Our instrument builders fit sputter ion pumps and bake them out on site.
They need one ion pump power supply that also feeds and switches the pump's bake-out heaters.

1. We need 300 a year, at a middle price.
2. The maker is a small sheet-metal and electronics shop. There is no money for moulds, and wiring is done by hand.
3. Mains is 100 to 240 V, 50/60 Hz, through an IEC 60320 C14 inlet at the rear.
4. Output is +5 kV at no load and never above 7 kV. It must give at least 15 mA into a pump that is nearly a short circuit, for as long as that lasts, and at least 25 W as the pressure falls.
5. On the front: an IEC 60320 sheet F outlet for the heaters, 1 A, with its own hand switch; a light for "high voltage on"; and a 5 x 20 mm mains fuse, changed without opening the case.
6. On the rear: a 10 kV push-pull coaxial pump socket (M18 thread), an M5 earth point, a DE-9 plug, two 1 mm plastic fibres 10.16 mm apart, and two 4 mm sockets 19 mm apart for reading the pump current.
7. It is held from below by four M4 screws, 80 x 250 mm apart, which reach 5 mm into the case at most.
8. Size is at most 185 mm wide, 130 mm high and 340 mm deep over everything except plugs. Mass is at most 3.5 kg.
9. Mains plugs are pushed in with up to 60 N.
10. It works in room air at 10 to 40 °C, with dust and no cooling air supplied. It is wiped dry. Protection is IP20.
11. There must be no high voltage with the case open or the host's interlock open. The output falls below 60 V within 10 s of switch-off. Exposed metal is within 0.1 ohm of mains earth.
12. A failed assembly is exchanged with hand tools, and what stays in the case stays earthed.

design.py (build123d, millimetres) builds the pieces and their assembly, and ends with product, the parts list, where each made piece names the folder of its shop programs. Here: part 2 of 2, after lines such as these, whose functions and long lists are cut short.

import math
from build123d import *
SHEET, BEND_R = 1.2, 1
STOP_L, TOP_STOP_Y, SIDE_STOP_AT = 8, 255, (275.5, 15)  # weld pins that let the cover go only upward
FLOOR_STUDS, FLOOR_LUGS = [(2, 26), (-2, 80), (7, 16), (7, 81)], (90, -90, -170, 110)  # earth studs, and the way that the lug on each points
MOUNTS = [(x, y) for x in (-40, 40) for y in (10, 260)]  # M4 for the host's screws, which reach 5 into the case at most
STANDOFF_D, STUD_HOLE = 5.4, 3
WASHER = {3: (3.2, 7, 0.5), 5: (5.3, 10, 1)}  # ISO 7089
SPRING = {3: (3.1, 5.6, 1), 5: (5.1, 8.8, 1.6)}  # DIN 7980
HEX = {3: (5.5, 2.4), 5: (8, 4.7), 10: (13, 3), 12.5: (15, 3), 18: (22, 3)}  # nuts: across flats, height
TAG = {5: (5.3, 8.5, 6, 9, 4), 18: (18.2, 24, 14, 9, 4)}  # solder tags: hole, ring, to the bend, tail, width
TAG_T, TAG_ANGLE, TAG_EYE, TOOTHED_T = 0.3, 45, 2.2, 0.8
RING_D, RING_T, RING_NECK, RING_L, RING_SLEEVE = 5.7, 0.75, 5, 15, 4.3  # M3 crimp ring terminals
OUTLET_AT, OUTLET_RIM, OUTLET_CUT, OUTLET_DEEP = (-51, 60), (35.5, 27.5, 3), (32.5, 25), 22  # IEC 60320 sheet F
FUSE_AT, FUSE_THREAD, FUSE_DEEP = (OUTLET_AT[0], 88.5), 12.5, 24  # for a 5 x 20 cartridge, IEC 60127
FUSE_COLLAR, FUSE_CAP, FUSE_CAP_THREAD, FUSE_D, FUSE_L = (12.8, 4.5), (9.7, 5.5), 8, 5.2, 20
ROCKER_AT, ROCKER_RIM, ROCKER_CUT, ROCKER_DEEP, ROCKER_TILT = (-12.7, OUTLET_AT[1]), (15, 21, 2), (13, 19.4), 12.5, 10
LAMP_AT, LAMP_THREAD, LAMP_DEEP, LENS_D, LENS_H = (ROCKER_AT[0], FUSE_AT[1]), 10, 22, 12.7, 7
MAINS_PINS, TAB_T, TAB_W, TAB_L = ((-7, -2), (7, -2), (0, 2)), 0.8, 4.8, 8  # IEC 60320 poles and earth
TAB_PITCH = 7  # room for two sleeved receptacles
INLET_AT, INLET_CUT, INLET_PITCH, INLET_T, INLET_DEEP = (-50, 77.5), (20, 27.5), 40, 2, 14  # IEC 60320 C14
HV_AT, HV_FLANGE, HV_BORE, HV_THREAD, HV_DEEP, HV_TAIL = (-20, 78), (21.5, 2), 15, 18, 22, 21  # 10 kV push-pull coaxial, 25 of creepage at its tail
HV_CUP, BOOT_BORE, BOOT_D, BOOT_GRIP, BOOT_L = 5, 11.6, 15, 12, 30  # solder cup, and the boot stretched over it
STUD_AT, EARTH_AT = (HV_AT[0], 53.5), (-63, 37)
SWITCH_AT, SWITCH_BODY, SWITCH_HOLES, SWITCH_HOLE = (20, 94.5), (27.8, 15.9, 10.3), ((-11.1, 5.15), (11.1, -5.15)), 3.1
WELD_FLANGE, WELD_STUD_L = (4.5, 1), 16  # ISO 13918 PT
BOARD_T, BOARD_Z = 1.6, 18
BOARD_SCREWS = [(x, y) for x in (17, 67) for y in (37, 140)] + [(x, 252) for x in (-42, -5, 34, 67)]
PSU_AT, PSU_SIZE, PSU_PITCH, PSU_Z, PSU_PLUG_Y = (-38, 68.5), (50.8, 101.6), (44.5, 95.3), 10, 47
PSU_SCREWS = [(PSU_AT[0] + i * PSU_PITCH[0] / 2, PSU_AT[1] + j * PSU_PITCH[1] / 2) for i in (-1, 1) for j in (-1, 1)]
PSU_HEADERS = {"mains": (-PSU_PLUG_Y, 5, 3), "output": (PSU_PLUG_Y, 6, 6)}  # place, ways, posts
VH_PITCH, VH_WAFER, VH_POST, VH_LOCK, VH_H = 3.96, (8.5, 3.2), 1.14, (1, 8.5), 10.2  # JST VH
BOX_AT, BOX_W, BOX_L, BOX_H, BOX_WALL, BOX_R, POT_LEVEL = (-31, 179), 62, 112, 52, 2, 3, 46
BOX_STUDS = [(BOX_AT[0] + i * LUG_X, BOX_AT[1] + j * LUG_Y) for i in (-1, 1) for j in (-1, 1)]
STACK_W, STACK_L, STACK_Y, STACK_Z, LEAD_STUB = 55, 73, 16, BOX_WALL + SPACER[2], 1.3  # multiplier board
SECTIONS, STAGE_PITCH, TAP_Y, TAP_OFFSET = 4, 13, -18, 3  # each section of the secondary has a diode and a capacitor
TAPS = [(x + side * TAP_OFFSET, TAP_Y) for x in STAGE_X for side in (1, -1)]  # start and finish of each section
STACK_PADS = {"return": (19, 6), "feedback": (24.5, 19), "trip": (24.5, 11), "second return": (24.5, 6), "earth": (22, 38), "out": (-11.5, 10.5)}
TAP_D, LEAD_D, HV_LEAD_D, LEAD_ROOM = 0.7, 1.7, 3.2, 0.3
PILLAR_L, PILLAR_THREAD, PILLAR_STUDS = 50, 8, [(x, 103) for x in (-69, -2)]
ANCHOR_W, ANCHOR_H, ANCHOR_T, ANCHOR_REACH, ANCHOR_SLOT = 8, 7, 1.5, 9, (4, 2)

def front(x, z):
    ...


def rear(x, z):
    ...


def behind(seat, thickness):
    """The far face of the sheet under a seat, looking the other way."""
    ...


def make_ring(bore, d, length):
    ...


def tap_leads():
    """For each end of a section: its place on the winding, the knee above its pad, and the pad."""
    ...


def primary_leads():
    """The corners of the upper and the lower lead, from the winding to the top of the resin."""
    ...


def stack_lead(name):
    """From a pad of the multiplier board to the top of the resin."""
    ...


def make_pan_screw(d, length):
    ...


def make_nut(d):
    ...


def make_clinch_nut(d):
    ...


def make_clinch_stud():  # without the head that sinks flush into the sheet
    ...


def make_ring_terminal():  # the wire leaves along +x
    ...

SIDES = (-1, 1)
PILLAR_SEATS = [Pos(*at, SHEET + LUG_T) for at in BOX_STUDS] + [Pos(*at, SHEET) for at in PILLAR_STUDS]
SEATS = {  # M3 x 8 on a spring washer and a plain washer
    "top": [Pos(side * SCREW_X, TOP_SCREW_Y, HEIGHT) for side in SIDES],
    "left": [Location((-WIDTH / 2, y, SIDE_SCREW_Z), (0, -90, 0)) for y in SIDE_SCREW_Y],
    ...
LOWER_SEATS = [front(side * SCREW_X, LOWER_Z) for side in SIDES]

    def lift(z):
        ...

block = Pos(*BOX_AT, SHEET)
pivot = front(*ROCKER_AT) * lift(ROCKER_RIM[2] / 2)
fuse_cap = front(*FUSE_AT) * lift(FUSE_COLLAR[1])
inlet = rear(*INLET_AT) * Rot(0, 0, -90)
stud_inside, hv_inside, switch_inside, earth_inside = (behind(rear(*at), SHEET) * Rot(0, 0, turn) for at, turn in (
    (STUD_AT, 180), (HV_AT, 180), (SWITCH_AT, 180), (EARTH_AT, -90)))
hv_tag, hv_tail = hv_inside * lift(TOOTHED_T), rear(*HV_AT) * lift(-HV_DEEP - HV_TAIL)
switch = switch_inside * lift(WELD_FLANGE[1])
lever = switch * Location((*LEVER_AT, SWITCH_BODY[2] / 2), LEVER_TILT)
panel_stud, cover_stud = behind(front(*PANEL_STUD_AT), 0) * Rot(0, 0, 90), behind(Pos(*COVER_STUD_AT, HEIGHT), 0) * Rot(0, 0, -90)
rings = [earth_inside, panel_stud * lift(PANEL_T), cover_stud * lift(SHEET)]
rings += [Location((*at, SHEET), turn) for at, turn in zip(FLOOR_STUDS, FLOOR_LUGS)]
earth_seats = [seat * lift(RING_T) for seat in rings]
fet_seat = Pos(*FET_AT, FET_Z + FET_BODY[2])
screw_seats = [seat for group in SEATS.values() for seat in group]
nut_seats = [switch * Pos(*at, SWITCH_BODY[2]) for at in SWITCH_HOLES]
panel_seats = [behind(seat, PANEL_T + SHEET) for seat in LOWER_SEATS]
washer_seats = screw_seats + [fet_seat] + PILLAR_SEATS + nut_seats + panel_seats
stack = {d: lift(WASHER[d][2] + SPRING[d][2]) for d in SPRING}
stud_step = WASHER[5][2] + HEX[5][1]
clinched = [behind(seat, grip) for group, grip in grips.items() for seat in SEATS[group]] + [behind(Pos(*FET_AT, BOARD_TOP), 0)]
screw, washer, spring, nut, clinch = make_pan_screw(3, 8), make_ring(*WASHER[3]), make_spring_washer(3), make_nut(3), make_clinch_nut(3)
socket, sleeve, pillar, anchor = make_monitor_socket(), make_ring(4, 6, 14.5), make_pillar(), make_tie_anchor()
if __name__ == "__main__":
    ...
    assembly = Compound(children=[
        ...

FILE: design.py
        *[rear(*STUD_AT) * lift(z) * make_nut(5) for z in (WASHER[5][2], stud_step + 2 * WASHER[5][2])],  # Stud nut
        panel_stud * make_clinch_stud(),  # Panel earth stud-1
        cover_stud * make_clinch_stud(),  # Cover earth stud-1
        *[Pos(*at) * make_clinch_stud() for at in FLOOR_STUDS],  # Floor earth stud
        *[seat * make_ring_terminal() for seat in rings],  # Earth tag
        *[seat * washer for seat in washer_seats],  # Washer
        *[seat * lift(WASHER[3][2]) * spring for seat in washer_seats],  # Spring washer
        *[seat * spring for seat in earth_seats],  # Earth lock washer
        *[seat * stack[3] * screw for seat in screw_seats],  # Screw
        fet_seat * stack[3] * make_pan_screw(3, 12),  # MOSFET screw-1
        *[seat * stack[3] * nut for seat in nut_seats],  # Nut
        *[seat * lift(SPRING[3][2]) * nut for seat in earth_seats],  # Earth nut
        *[behind(seat, 0) * make_clinch_stud() for seat in LOWER_SEATS],  # Panel stud
        *[seat * stack[3] * nut for seat in panel_seats],  # Panel nut
        *[place * clinch for place in clinched],  # Clinch nut
        *[Pos(*at, SHEET) * make_clinch_nut(4) for at in MOUNTS],  # Mounting nut
        *[Pos(*at) * make_ring(3, STANDOFF_D, BOARD_Z) for at in BOARD_SCREWS],  # Board standoff
        *[Pos(*at) * make_ring(3, STANDOFF_D, PSU_Z) for at in PSU_SCREWS],  # Converter standoff
        *[Pos(*at) * make_clinch_stud() for at in BOX_STUDS],  # Block stud
        *[Pos(*at) * make_clinch_stud() for at in PILLAR_STUDS],  # Pillar stud
        *[seat * stack[3] * pillar for seat in PILLAR_SEATS],  # Pillar
        *[seat * lift(-ANCHOR_T) * anchor for seat in SEATS["anchor"]],  # Tie anchor
    ])

    UPWARD, LEFT, RIGHT, FRONT, REAR, BELOW = (0, 0, 1), (-1, 0, 0), (1, 0, 0), (0, -1, 0), (0, 1, 0), (0, 0, -1)

    def copies(name, first, last):
        return [f"{name}-{i}" for i in range(first, last + 1)]

    def put(names, way=None, travel=30):
        names = [names] if isinstance(names, str) else names
        return {"put": names, "from": way, "travel": travel} if way else {"put": names}

    def screwed(group, way):
        first = screw_seats.index(SEATS[group][0]) + 1
        return [put(copies(name, first, first + len(SEATS[group]) - 1), way) for name in ("Washer", "Spring washer", "Screw")]

    def nutted(nuts, seats, way, travel=30):
        first = washer_seats.index(seats[0]) + 1
        washers = [put(copies(name, first, first + len(seats) - 1), way, travel) for name in ("Washer", "Spring washer")]
        return washers + [put(copies(nuts, 1, len(seats)), way, travel)]

    def anchored():
        """Each tie anchor is screwed down before the next is set on."""
        screws = enumerate((screw_seats.index(seat) + 1 for seat in SEATS["anchor"]), 1)
        return [put(name, UPWARD) for i, n in screws for name in (f"Tie anchor-{i}", f"Washer-{n}", f"Spring washer-{n}", f"Screw-{n}")]

    def earthed(i, way):
        return [put(f"Earth {name}-{i}", way, 10) for name in ("tag", "lock washer", "nut")]

    def thread(d, pitch, start, end, male):
        return {"male": male, "d": d, "pitch": pitch, "from": [0, 0, start], "to": [0, 0, end]}

    def unit(name, material, finish, grams, *threads):
        return {"bought": name, "material": material, "finish": finish, "grams": grams, **({"threads": threads} if threads else {})}

    def panel_nut(d):
        return unit(f"panel nut M{d} x 1", "brass", "nickel", 2, thread(d, 1, 0, HEX[d][1], False))

    def standoff(length, grams):
        return unit(f"self-clinching standoff M3 x {length}, barrel {STANDOFF_D}, through thread, steel", "zinc steel", "zinc steel", grams, thread(3, 0.5, length, 0, False))

    # ---- Wiring ----

    def point(place, at):
        return (place * Pos(at)).position

    def heading(place, way):
        return point(place, way) - place.position

    def screwed_on(group):
        """The step at which a group of screws is tight."""
        return f"Screw-{screw_seats.index(SEATS[group][-1]) + 1}"

    def end(on, by, place, at, out, **more):
        return {"on": on, "by": by, "at": point(place, at), "out": heading(place, out), **more}

    def spade(on, place, at, deep, wide):
        """A fully insulated receptacle on a tab behind the front panel."""
        return end(on, "spade 4.8", front(*place), (*at, 1.5 - deep - TAB_L), BELOW, row=wide, after=screwed_on("bracket"))

    def flag(on, place, middle, along, out):
        """The same with its wire leaving over the tab's edge."""
        return end(on, "flag 4.8", place, Vector(middle) + Vector(out) * TAB_W / 2, out, row=heading(place, along))

    def lug(i, on):
        return end(on, "ring M3", rings[i - 1], (RING_L, 0, RING_SLEEVE / 2), RIGHT, drawn=f"Earth tag-{i}")

    def tag(on, place, d):
        tail = place * Location((TAG[d][2], 0, 0), (0, -TAG_ANGLE, 0))
        return {"on": on, "by": "solder", "at": point(tail, (TAG[d][3] - TAG_EYE, 0, TAG_T)), "out": FRONT, "after": "HV socket nut-1"}

    def header(ref):
        return {"board": "Control board-1", "ref": ref, "after": screwed_on("bracket")}

    def converter(name):
        y, ways, _ = PSU_HEADERS[name]
        return end("Converter parts-1", f"JST VH {ways}", Pos(*PSU_AT, PSU_Z + BOARD_T), (0, y, VH_H), UPWARD, row=RIGHT)

    def pad(at):
        return {"board": "Multiplier board-1", "ref": f"J{[*TAPS, *STACK_PADS.values()].index(at) + 1}", "out": UPWARD}

    def winding(on, lead):
        return end(on, "lead", block, lead[0], (lead[1] - lead[0]).normalized())

    def cast_in(lead):
        """The resin grips a lead where it comes out."""
        return {"by": "Potting-1", "at": point(block, lead[-1] - UPWARD), "along": UPWARD}

    def tied(i, across):
        return {"tie": f"Tie anchor-{i}", "at": point(SEATS["anchor"][i - 1], (0, -ANCHOR_REACH, ANCHOR_H - ANCHOR_T + across / 2)), "along": REAR}

    def dressed(*via):
        return {"via": via, "dressed": True}

    def twisted(*via):
        return {"via": via, "cover": "twisted"}

    # IEC 60320, seen from outside with earth on top: live is left on an inlet and right on an outlet.
    inlet_l, inlet_n, inlet_e = (flag("Mains inlet-1", inlet, (*at, -INLET_DEEP - TAB_L / 2), BELOW, REAR) for at in MAINS_PINS)
    outlet_n, outlet_l, outlet_e = (spade("Heater outlet-1", OUTLET_AT, at, OUTLET_DEEP, UPWARD) for at in MAINS_PINS)
    fuse_out, fuse_in = (spade("Fuse holder-1", FUSE_AT, (0, side * TAB_PITCH / 2), FUSE_DEEP, RIGHT) for side in SIDES)
    rocker_in, rocker_out = (spade("Switch housing-1", ROCKER_AT, (0, y), ROCKER_DEEP, RIGHT) for y in (0, -TAB_PITCH))
    lamp_plus, lamp_minus = (spade("Lamp-1", LAMP_AT, (side * TAB_PITCH / 2, 0), LAMP_DEEP, UPWARD) for side in SIDES)
    switch_com = flag("Cover switch-1", switch, (-9, -(SWITCH_BODY[1] + TAB_L) / 2, SWITCH_BODY[2] / 2), FRONT, UPWARD)
    switch_no = flag("Cover switch-1", switch, ((SWITCH_BODY[0] + TAB_L) / 2, -1.5, SWITCH_BODY[2] / 2), RIGHT, UPWARD)
    upper, lower = primary_leads()
    BROWN, BLUE, EARTH = (f"0.75 mm2 600 V {colour}" for colour in ("brown", "blue", "green-yellow"))  # tri-rated, 105 C
    TAP_NETS = [net for n in range(SECTIONS) for net in (f"N{n}" if n else "COLD", f"HOT{n + 1}")]
    taps = dict(zip(TAP_NETS, tap_leads()))
    SENSE = {"return": ("COLD>RETURN", "black", 0.02, 28), "feedback": ("VFB", "orange", 0.001, 29),
             "trip": ("TRIP", "white", 0.001, 26), "second return": ("COLD>RETURN", "black", 0.02, 26)}  # by pin: net, colour, amps, length to the fork
    RISE = POT_LEVEL - STACK_Z - BOARD_T - 2  # from a solder joint to the resin's grip
    BEFORE_POTTING, FLOOR_EARTHED = "Multiplier board-1", "Earth tag-7"

    harnesses = [
        # The windings are phased so that the finish of each section swings positive when the MOSFET turns off.
        {"name": "Secondary", "after": BEFORE_POTTING,
         "ends": {**{net: winding(f"Secondary section-{i // 2 + 1}", taps[net]) for i, net in enumerate(TAP_NETS)},
                  **{f"{net} pad": pad(at) for net, at in zip(TAP_NETS, TAPS)}},
         "runs": [dressed(net, point(block, taps[net][1]), f"{net} pad") for net in TAP_NETS],
         "wires": [[net, f"{net}.1", f"{net} pad.1", "AWG32 PTFE white", 0.03] for net in TAP_NETS]},
        {"name": "Primary", "after": BEFORE_POTTING,
         "ends": {"upper": winding("Primary winding-1", upper), "lower": winding("Primary winding-1", lower), "J2": header("J2") | {"fitted_in_place": True}},
         "holds": {"upper cast": cast_in(upper), "lower cast": cast_in(lower), "fork": {"at": (-15, 118, 61), "along": (1, -1, 0)}, "tie": tied(6, 3.4)},
         "runs": [dressed("upper", "upper cast"), dressed("lower", point(block, lower[1]), point(block, lower[2]), "lower cast"),
                  ["upper cast", 32, "fork"], ["lower cast", 21, "fork"], twisted("fork", 29, "tie", 55, "J2")],
         "wires": [["DRAIN", "upper.1", "J2.1", "AWG18 PTFE yellow", 3], ["+24V", "lower.1", "J2.3", "AWG18 PTFE red", 3]]},
        {"name": "Sense", "after": BEFORE_POTTING,
         "ends": {name: pad(STACK_PADS[name]) for name in SENSE} | {"J4": header("J4")},
         "holds": {f"{name} cast": cast_in(stack_lead(name)) for name in SENSE} | {"fork": {"at": (-3, 188, 70), "along": (1, 0, 1)}},
         "runs": [*[[name, RISE, f"{name} cast", free, "fork"] for name, (*_, free) in SENSE.items()], twisted("fork", 62, (12, 185, 73), "J4")],
         "wires": [[net, f"{name}.1", f"J4.{i}", f"AWG22 {colour}", amps] for i, (name, (net, colour, amps, _)) in enumerate(SENSE.items(), 1)]},
        {"name": "High voltage", "after": BEFORE_POTTING,
         "ends": {"pad": pad(STACK_PADS["out"]), "cup": end("HV contact-1", "solder", hv_tail, (0, 0, -HV_CUP), BELOW, after="HV socket nut-1")},
         "holds": {"cast": cast_in(stack_lead("out")), "boot": {"by": "HV boot-1", "at": point(hv_tail, (0, 0, BOOT_GRIP - BOOT_L + 1)), "along": REAR}},
         "runs": [["pad", RISE, "cast", 60, (-34, 190, 73), "boot", 11, "cup"]],
         "cables": [{"kind": "1x0.34 red silicone high-voltage cable, 15 kV", "d": HV_LEAD_D, "from": "pad", "to": "cup", "cores": [["OUT", "1", "1", "red", 0.02]]}]},
        {"name": "Pump return", "after": BEFORE_POTTING,
         "ends": {"pad": pad(STACK_PADS["earth"]), "stud": tag("Return tag-1", stud_inside, 5), "screen": tag("HV screen tag-1", hv_tag, HV_THREAD)},
         "holds": {"cast": cast_in(stack_lead("earth"))},
         "runs": [["pad", RISE, "cast", 60, (-9, 232, 60), "stud"], ["stud", 40, (-3, 254, 66), "screen"]],
         "wires": [["EARTH", "pad.1", "stud.1", "0.5 mm2 green-yellow", 0.02], ["EARTH", "screen.1", "stud.1", EARTH, 0.02]]},
        {"name": "24 V", "after": screwed_on("converter"),
         "ends": {"converter": converter("output"), "J1": header("J1")},
         "runs": [twisted("converter", 82, (-28, 115, 46), (8, 114, 48), "J1")],
         "wires": [["VIN", "converter.4", "J1.1", "0.75 mm2 red", 2], ["GND", "converter.3", "J1.2", "0.75 mm2 black", 2]]},
        {"name": "Inlet earth", "after": "Earth tag-1", "ends": {"inlet": inlet_e | {"after": screwed_on("inlet")}, "screw": lug(1, screwed_on("earth"))},
         "runs": [["inlet", 42, (-66, 258, 72), "screw"]], "wires": [["PE", "inlet.1", "screw.1", EARTH]]},
        # The sleeved pair keeps to the left wall, away from the signals. Rocker and outlet neutral take two wires in one crimp.
        {"name": "Mains", "after": FLOOR_EARTHED,
         "ends": {"inlet L": inlet_l, "inlet N": inlet_n, "fuse in": fuse_in, "fuse out": fuse_out, "rocker": rocker_in, "outlet N": outlet_n,
                  "converter": converter("mains"), "floor": lug(6, "Floor earth stud-3")},
         "holds": {"rear": {"at": (-67, 232, 70), "along": (0, 1, 0.3)}, "tie 1": tied(2, 6.1), "tie 2": tied(1, 6.1), "tie 3": tied(5, 6.1),
                   "front": {"at": (-67, 74, 65), "along": (-0.2, 1, -0.1)}},
         "runs": [["inlet L", 36, "rear"], ["inlet N", 31, "rear"], {"via": ["rear", 28, "tie 1", 70, "tie 2", 42, "tie 3", 20, "front"], "cover": "sleeve"},
                  ["front", 52, "fuse in"], ["front", 40, "outlet N"], ["outlet N", 60, (-56, 47, 48), (-42, 30, 42), "converter"],
                  ["fuse out", 68, (-30, 50, 74), "rocker"], ["rocker", 58, (-20, 39, 59), (-28, 30, 51), "converter"],
                  ["converter", 76, (-40, 15, 39), (-22, 10, 30), (-14, 9, 12), "floor"]],
         "wires": [["L", "inlet L.1", "fuse in.1", BROWN, 2], ["L_FUSED", "fuse out.1", "rocker.1", BROWN, 2], ["L_FUSED", "rocker.1", "converter.5", BROWN, 1],
                   ["N", "inlet N.1", "outlet N.1", BLUE, 2], ["N", "outlet N.1", "converter.3", BLUE, 1], ["PE", "converter.1", "floor.1", EARTH]]},
        {"name": "Heater link", "after": screwed_on("bracket"), "ends": {"rocker": rocker_out, "outlet": outlet_l},
         "runs": [["rocker", 56, (-28, 51, 53), "outlet"]], "wires": [["L_HEATER", "rocker.1", "outlet.1", BROWN, 1]]},
        {"name": "Outlet earth", "after": FLOOR_EARTHED, "ends": {"outlet": outlet_e, "floor": lug(5, "Floor earth stud-2")},
         "runs": [["outlet", 115, (-35, 61, 60), (-7, 60, 42), (-3, 57, 14), "floor"]], "wires": [["PE", "outlet.1", "floor.1", EARTH]]},
        {"name": "Panel earth", "after": FLOOR_EARTHED, "ends": {"panel": lug(2, "Panel earth stud-1") | {"after": "Earth tag-2"}, "floor": lug(4, "Floor earth stud-1")},
         "runs": [["panel", 100, (6, 16, 52), (4, 44, 28), "floor"]], "wires": [["PE", "panel.1", "floor.1", EARTH]]},
        # Its loop lets the cover be lifted clear while it is still earthed, and folds away over the control board.
        {"name": "Cover earth", "after": FLOOR_EARTHED, "ends": {"cover": lug(3, "Cover earth stud-1"), "floor": lug(7, "Floor earth stud-4")},
         "holds": {"tie": {"tie": "Pillar-6", "at": point(PILLAR_SEATS[5], (HEX[3][0] / 2 + 1.4, 0, 35)), "along": UPWARD}},
         "runs": [["floor", 40, "tie", 220, (14, 104, 60), (32, 146, 80), (20, 105, 98), "cover"]], "wires": [["PE", "cover.1", "floor.1", "0.75 mm2 flex 600 V green-yellow"]]},
        {"name": "Lamp and interlock", "after": screwed_on("bracket"),
         "ends": {"plus": lamp_plus, "minus": lamp_minus, "J3": header("J3"), "COM": switch_com, "NO": switch_no, "J8": header("J8")},
         "holds": {"front": {"at": (-12.7, 58, 87), "along": REAR}, "tie 1": tied(3, 3.8), "tie 2": tied(4, 3.1), "rear": {"at": (10, 232, 69), "along": (0.3, 1, 0.4)}},
         "runs": [["plus", 21, "front"], ["minus", 21, "front"], twisted("front", 86, "tie 1", 53, (14, 149, 65), "J3"),
                  ["COM", 33, "rear"], ["NO", 50, "rear"], twisted("rear", 28, "tie 2", 70, "tie 1", 44, "J8")],
         "wires": [["+24V", "J3.1", "plus.1", "AWG22 red", 0.02], ["LAMP", "J3.2", "minus.1", "AWG22 black", 0.02],
                   ["+24V", "J8.1", "COM.1", "AWG22 red", 0.01], ["COVER", "J8.3", "NO.1", "AWG22 violet", 0.01]]}]

    ROCKER = "snap-in mains rocker switch with hollow rocker, 21 x 15, 250 V 6 A"
    HOLDER = "panel fuse holder 5 x 20, 250 V 6.3 A, with slotted cap"
    HV_SOCKET = "high-voltage coaxial panel socket 10 kV, push-pull, M18 x 1"
    INTERLOCK = "V3 microswitch with roller lever, gold contacts, 0.1 A 30 V"
    DSUB = "D-sub DE-9 plug, right angle, for boards, with 4-40 posts"
    CONVERTER = "open frame power supply 100-240 V to 24 V, 2.5 A, 60 W, fused and filtered, 101.6 x 50.8"
    RED, BLACK = (f"4 mm board socket, right angle, {colour}" for colour in ("red", "black"))
    pins, sections = copies("D-sub pin", 1, 9), copies("Secondary section", 1, SECTIONS)
    count = len(screw_seats)
    floor_fixings = copies("Board standoff", 1, len(BOARD_SCREWS)) + copies("Converter standoff", 1, 4)
    floor_fixings += copies("Block stud", 1, 4) + copies("Floor earth stud", 1, len(FLOOR_STUDS)) + copies("Pillar stud", 1, 2)

    product = {
        "name": "Ion pump power supply, 5 kV, with switched heater outlet",
        "yearly": 300,
        "pieces": {
            "Chassis": {"folder": "chassis", "material": "steel DC01", "finish": "#26272a paint"},
            "Cover": {"folder": "cover", "material": "steel DC01", "finish": "#26272a paint"},
            "Front panel": {"folder": "front_panel", "material": "aluminium 5052-H32", "finish": "#26272a paint"},
            "Heat bracket": {"folder": "heat_bracket", "material": "aluminium 5052-H32", "finish": "aluminium"},
            "Insulating sheet": {"folder": "insulating_sheet", "material": "PC V0", "finish": "white plastic"},
            "Control board": {"folder": "control_board", "material": "FR4", "finish": "green circuit board"},
            "Multiplier board": {"folder": "multiplier_board", "material": "FR4", "finish": "green circuit board"},
            "Potting": {"folder": "potting", "material": "cast polyurethane", "finish": "#b9803a plastic"},
            "Primary former": {"folder": "primary_former", "material": "PC V0", "finish": "white plastic"},
            "Secondary former": {"folder": "secondary_former", "material": "PC V0", "finish": "white plastic"},

            "Primary winding": {"folder": "primary_winding", "material": "copper winding", "finish": "copper"},
            "Secondary section": {"folder": "secondary_section", "material": "copper winding", "finish": "copper"},
            "Potting box": unit(f"potting box with four fixing lugs, {BOX_L} x {BOX_W} x {BOX_H}, ABS V0", "ABS V0", "black plastic", 55),
            "Spacer": unit("spacer sleeve 3.2 x 6 x 5, nylon", "pa66", "white plastic", 0.1),
            "Core half": unit("ferrite core half ETD 39, MnZn power grade, gap 0.25", "ferrite", "dark grey", 30),
            "Converter": unit(CONVERTER, "circuit board", "green circuit board", 25),
            "Converter parts": unit(CONVERTER, "ferrite and copper wire", "dark grey plastic", 115),
            "MOSFET": unit("MOSFET IRFP4668, 200 V, TO-247", "epoxy", "black plastic", 6),
            "Thermal pad": unit("insulating thermal pad TO-247, 0.3", "silicone", "grey rubber", 0.3),
            "Heater outlet": unit("IEC 60320 sheet F appliance outlet, 10 A 250 V, snap-in, 2 mm panel", "pa66", "black plastic", 14),
            "Switch housing": unit(ROCKER, "pa66", "black plastic", 2.8),
            "Switch rocker": unit(ROCKER, "pa66", "black plastic", 0.9),
            "Fuse holder": unit(HOLDER, "pbt", "black plastic", 5, thread(FUSE_THREAD, 1, 0, -10, True), thread(FUSE_CAP_THREAD, 1, FUSE_COLLAR[1], -3.5, False)),
            "Fuse cap": unit(HOLDER, "pbt", "black plastic", 1.5, thread(FUSE_CAP_THREAD, 1, 0, -7, True)),
            "Fuse": unit("cartridge fuse 5 x 20, T 5 A 250 V", "ceramic", "white", 1),
            "Fuse holder nut": panel_nut(FUSE_THREAD),
            "Lamp": unit("panel indicator lamp 10 mm, LED, 24 V DC 20 mA, red", "pc", "#c0141a plastic", 4, thread(LAMP_THREAD, 1, 0, -12, True)),
            "Lamp nut": panel_nut(LAMP_THREAD),
            "Mains inlet": unit("IEC 60320 C14 mains inlet, 10 A 250 V, flanged, with raised collar", "pa6", "black plastic", 12),
            "HV socket": unit(HV_SOCKET, "brass", "aluminium", 22, thread(HV_THREAD, 1, 0, -12, True)),
            "HV insulator": unit(HV_SOCKET, "PTFE", "white plastic", 5),
            "HV contact": unit(HV_SOCKET, "brass", "gold", 1.3),
            "HV toothed washer": unit("lock washer M18, internal teeth, 18.2 x 24 x 0.8", "spring steel", "nickel", 1),
            "HV screen tag": unit("solder tag M18, tail bent up 45 deg", "brass, tinned", "tinned", 0.6),
            "HV socket nut": panel_nut(HV_THREAD),
            "HV boot": unit("high-voltage terminal boot 15 kV, 12 to 3.2, silicone", "silicone", "red rubber", 3),
            "Cover switch": unit(INTERLOCK, "pbt", "black plastic", 6.1),
            "Cover switch lever": unit(INTERLOCK, "stainless steel 304", "stainless steel", 0.8),
            "Switch stud": unit(f"weld stud M3 x {WELD_STUD_L}, ISO 13918 PT, steel 4.8, copper plated", "mild steel S235", "copper plated steel", 0.8,
                                thread(3, 0.5, 2, WELD_STUD_L, True)),
            "Cover stop": unit(f"weld pin 3 x {STOP_L}, ISO 13918 UT, steel 4.8, copper plated", "mild steel S235", "#26272a paint", 0.5),
            "D-sub shell": unit(DSUB, "steel", "nickel", 4),
            "D-sub body": unit(DSUB, "pbt", "white plastic", 5),
            "D-sub pin": unit(DSUB, "brass", "gold", 0.04),
            "Fibre sender": unit("plastic-fibre transmitter AFBR-1624Z, 650 nm, 5 V", "pbt", "grey plastic", 1),
            "Fibre receiver": unit("plastic-fibre receiver AFBR-2624Z, 650 nm, 5 V", "pbt", "#27406e plastic", 1),
            "Red socket": unit(RED, "pa66", "#d8262c plastic", 2),
            "Red socket contact": unit(RED, "brass", "nickel", 2),
            "Black socket": unit(BLACK, "pa66", "black plastic", 2),
            "Black socket contact": unit(BLACK, "brass", "nickel", 2),
            "Return tag": unit("solder tag M5, tail bent up 45 deg", "brass, tinned", "tinned", 0.2),
            "Earth tag": unit("insulated crimp ring lug M3, 0.5-1.5 mm2, barrel set up level with the ring", "copper, tinned", "tin", 0.5),
            # Only their heads are coated, with the sheet
            **dict.fromkeys(("Panel earth stud", "Cover earth stud", "Panel stud"), {"bought": "STUD M3x10", "finish": "#26272a paint"}),
            "Floor earth stud": {"bought": "STUD M3x10"},
            "Earth stud": {"bought": "ISO4017 M5x22", "material": "brass", "finish": "brass"},
            "Stud lock washer": unit("spring lock washer M5, DIN 7980, square section, 5.1 x 8.8 x 1.6", "zinc steel", "zinc steel", 0.4),
            "Stud washer": {"bought": "ISO7089 M5", "material": "brass", "finish": "brass"},
            "Stud nut": {"bought": "ISO4032 M5", "material": "brass", "finish": "brass"},
            "Washer": {"bought": "ISO7089 M3", "finish": "zinc steel"},
            **dict.fromkeys(("Spring washer", "Earth lock washer"), unit("spring lock washer M3, DIN 7980, square section, 3.1 x 5.6 x 1", "zinc steel", "zinc steel", 0.1)),
            "Screw": {"bought": "ISO7045 M3x8", "finish": "zinc steel"},
            "MOSFET screw": {"bought": "ISO7045 M3x12", "finish": "zinc steel"},
            "Nut": {"bought": "ISO4032 M3"},
            "Panel nut": {"bought": "ISO4032 M3"},
            "Earth nut": {"bought": "ISO4032 M3"},
            "Clinch nut": {"bought": "CLINCH M3"},
            "Mounting nut": {"bought": "CLINCH M4"},
            "Board standoff": standoff(BOARD_Z, 2.3),
            "Converter standoff": standoff(PSU_Z, 1.3),
            "Block stud": {"bought": "STUD M3x10"},
            "Pillar stud": {"bought": "STUD M3x10"},
            "Pillar": unit(f"hexagon standoff M3 x {PILLAR_L}, female-female, 5.5 across flats, brass", "brass", "brass", 10.4,
                           thread(3, 0.5, 0, PILLAR_THREAD, False), thread(3, 0.5, PILLAR_L, PILLAR_L - PILLAR_THREAD, False)),
            "Tie anchor": unit("screw-on cable tie mount 17 x 8 x 7, for M3 and ties to 3.6, nylon V0", "pa66", "white plastic", 0.5)},
        "bodies": {"case": ["Chassis-1"], "rocker": ["Switch rocker-1"], "fuse cap": ["Fuse cap-1", "Fuse-1"], "roller": ["Cover switch lever-1"]},
        "joins": [
            # Clinch parts lock as the sheet flows into their undercut, which is not drawn
            *[[name, "Chassis-1", "press"] for name in copies("Clinch nut", 1, 8) + copies("Mounting nut", 1, 4) + floor_fixings],
            *[[name, "Cover-1", "press"] for name in copies("Clinch nut", 9, 10)],
            *[[name, "Heat bracket-1", "press"] for name in copies("Clinch nut", 11, 15)],
            *[[f"{name}-1", "Control board-1", "solder"] for name in ("D-sub body", "Fibre sender", "Fibre receiver", "Red socket", "Black socket", "MOSFET")],
            ["Heater outlet-1", "Front panel-1", "snap"], ["Switch housing-1", "Front panel-1", "snap"],
            ["Fuse-1", "Fuse cap-1", "press"],  # a spring clip in the cap, from which it pulls out by hand
            ["HV insulator-1", "HV socket-1", "press"], ["Red socket contact-1", "Red socket-1", "press"], ["Black socket contact-1", "Black socket-1", "press"],
            ["HV boot-1", "HV insulator-1", "press"],
            ["Panel earth stud-1", "Front panel-1", "press"], ["Cover earth stud-1", "Cover-1", "press"],
            *[[name, "Front panel-1", "press"] for name in copies("Panel stud", 1, 2)],
            *[[name, "Cover-1", "weld"] for name in copies("Cover stop", 1, 4)],
            *[[name, "Chassis-1", "weld"] for name in copies("Switch stud", 1, 2)],  # by capacitor discharge, which leaves the face unmarked
            ["Insulating sheet-1", "Chassis-1", "glue"],  # a self-adhesive back
            # The wire is wound on under tension, taped, and fixed by the potting
            ["Primary winding-1", "Primary former-1", "glue"], *[[name, "Secondary former-1", "glue"] for name in sections],
            ["Primary former-1", "Core half-1", "glue"], ["Secondary former-1", "Core half-1", "glue"], ["Core half-2", "Core half-1", "glue"],
            ["Core half-1", "Potting box-1", "glue"], *[[name, on, "glue"] for name in copies("Spacer", 1, 4) for on in ("Potting box-1", "Multiplier board-1")],
            ["Potting-1", "Potting box-1", "glue"]],  # poured, it bonds to all that it covers as it cures
        "joints": [
            # The rocker snaps over centre and rests only at the two ends of its range
            {"name": "heaters", "type": "hinge", "on": "case", "moves": "rocker", "at": pivot.position, "axis": RIGHT,
             "range": [0, 2 * ROCKER_TILT], "holds_by": ["Switch housing-1", "Switch rocker-1"]},
            {"name": "fuse", "type": "screw", "on": "case", "moves": "fuse cap", "at": fuse_cap.position, "axis": FRONT,
             "pitch": 1, "range": [0, 2520], "comes_out": True},
            {"name": "interlock", "type": "hinge", "on": "case", "moves": "roller", "at": lever.position, "axis": FRONT, "range": [0, 10]}],
        # The switch's own spring lifts the roller, and opens the contact, as soon as the cover is raised.
        "followers": [{"joint": "interlock", "between": ["Cover switch lever-1", "Cover-1"], "toward": 1}],
        "harnesses": harnesses,
        "order": [  # clinch and weld parts go into the bare sheets, before the powder coat
            put("Chassis-1"),
            put(floor_fixings, BELOW), put(copies("Mounting nut", 1, 4), UPWARD), put(copies("Switch stud", 1, 2), FRONT),
            put(copies("Clinch nut", 1, 2), BELOW, 10), put(copies("Clinch nut", 3, 4), RIGHT, 8), put(copies("Clinch nut", 5, 6), LEFT, 5),
            put(copies("Clinch nut", 7, 8), FRONT),
            *screwed("earth", REAR), *earthed(1, FRONT),
            put("Insulating sheet-1", UPWARD), put(["Converter-1", "Converter parts-1"], UPWARD, 120), *screwed("converter", UPWARD),
            {"group": "block", "steps": [
                put("Potting box-1"),
                {"group": "transformer", "steps": [
                    put("Core half-1"),
                    {"group": "primary", "steps": [put("Primary former-1"), {"put": ["Primary winding-1"], "in_place": "wound"}]},
                    put("@primary", UPWARD),
                    {"group": "secondary", "steps": [put("Secondary former-1"), {"put": sections, "in_place": "wound"}]},
                    put("@secondary", UPWARD), put("Core half-2", UPWARD)]},
                put("@transformer", UPWARD, 55), put(copies("Spacer", 1, 4), UPWARD, 55), put("Multiplier board-1", UPWARD, 55), {"put": ["Potting-1"], "in_place": "poured"}]},
            put("@block", UPWARD, 120), *nutted("Pillar", PILLAR_SEATS, UPWARD), *anchored(),
            {"group": "stud", "steps": [put("Earth stud-1"), put("Stud lock washer-1", REAR), put("Return tag-1", REAR)]}, put("@stud", FRONT, 24),
            *[put(name, REAR) for name in ("Stud washer-1", "Stud nut-1", "Stud washer-2", "Stud washer-3", "Stud nut-2")],
            put(["HV socket-1", "HV insulator-1", "HV contact-1"], REAR, 55),
            *[put(f"HV {name}-1", FRONT, 50) for name in ("toothed washer", "screen tag", "socket nut", "boot")],
            put("Mains inlet-1", REAR), *screwed("inlet", REAR),
            put(["Cover switch-1", "Cover switch lever-1"], FRONT), *nutted("Nut", nut_seats, FRONT),
            {"group": "control", "steps": [
                put("Control board-1"), put(["D-sub body-1", "D-sub shell-1", *pins], UPWARD),
                put("Fibre sender-1", UPWARD), put("Fibre receiver-1", UPWARD), put(["Red socket-1", "Red socket contact-1"], UPWARD),
                put(["Black socket-1", "Black socket contact-1"], UPWARD),
                {"group": "bracket", "steps": [
                    put("Heat bracket-1"), put(copies("Clinch nut", 11, 12), REAR), put(copies("Clinch nut", 13, 14), UPWARD), put("Clinch nut-15", BELOW)]},
                put("@bracket", UPWARD), *screwed("foot", BELOW),
                # The MOSFET is clamped first, and soldered after.
                *[put(name, UPWARD) for name in ("Thermal pad-1", "MOSFET-1", f"Washer-{count + 1}", f"Spring washer-{count + 1}", "MOSFET screw-1")]]},
            {"put": ["@control"], "path": [[0, -7, 0], [0, 0, 5], [130, 0, 0]]},  # from the side, past block and sockets, as in service
            *screwed("board", UPWARD),
            *[put(copies(f"Earth {name}", 4, 7), UPWARD) for name in ("tag", "lock washer", "nut")],
            {"group": "front", "steps": [
                put("Front panel-1"), put(["Panel earth stud-1", *copies("Panel stud", 1, 2)], FRONT),
                put("Heater outlet-1", FRONT, 40), put(["Switch housing-1", "Switch rocker-1"], FRONT),
                put("Fuse holder-1", FRONT, 40), put("Fuse holder nut-1", REAR, 40), put("Lamp-1", FRONT, 40), put("Lamp nut-1", REAR, 40)]},
            put("@front", FRONT, 50),
            *nutted("Panel nut", panel_seats, REAR, 10)[:2],
            # Each nut comes in from its own side, in front of the side flange.
            *[{"put": [f"Panel nut-{i}"], "path": [[0, 10, 0], [side * 40, 0, 0]]} for i, side in enumerate(SIDES, 1)],
            *screwed("bracket", FRONT), *earthed(2, REAR),
            {"group": "lid", "steps": [
                put("Cover-1"), put(copies("Cover stop", 1, 2), BELOW), put("Cover stop-3", RIGHT), put("Cover stop-4", LEFT), put("Cover earth stud-1", UPWARD), put(copies("Clinch nut", 9, 10), REAR), *earthed(3, BELOW)]},
            put("@lid", UPWARD, 120),
            *screwed("upper", FRONT), *screwed("top", UPWARD), *screwed("left", LEFT), *screwed("right", RIGHT),
            {"group": "fuse", "steps": [put("Fuse cap-1"), put("Fuse-1", REAR)]}, put("@fuse", FRONT)],
        "show": [{"light": True, "seconds": 1.5}, {"move": {"heaters": 2 * ROCKER_TILT}, "seconds": 0.5}, {"light": True, "seconds": 2.5},
                 {"move": {"heaters": 0}, "seconds": 0.5}, {"light": False, "seconds": 1}],
        # It takes 100 to 240 V. The watts are its own at most; the heaters are on the pump, and their 1 A only passes through
        "spec": {"volts": 230, "watts": 55, "ip": 20, "size": [164, 304, 114],
                 "mates": [["Mains inlet-1", "IEC 60320 C14"], ["Heater outlet-1", "IEC 60320 sheet F"], ["HV socket-1", "10 kV push-pull coaxial"],
                           ["D-sub shell-1", "D-sub DE-9"], ["Earth stud-1", "M5"], ["Mounting nut-1", "M4"]]}}
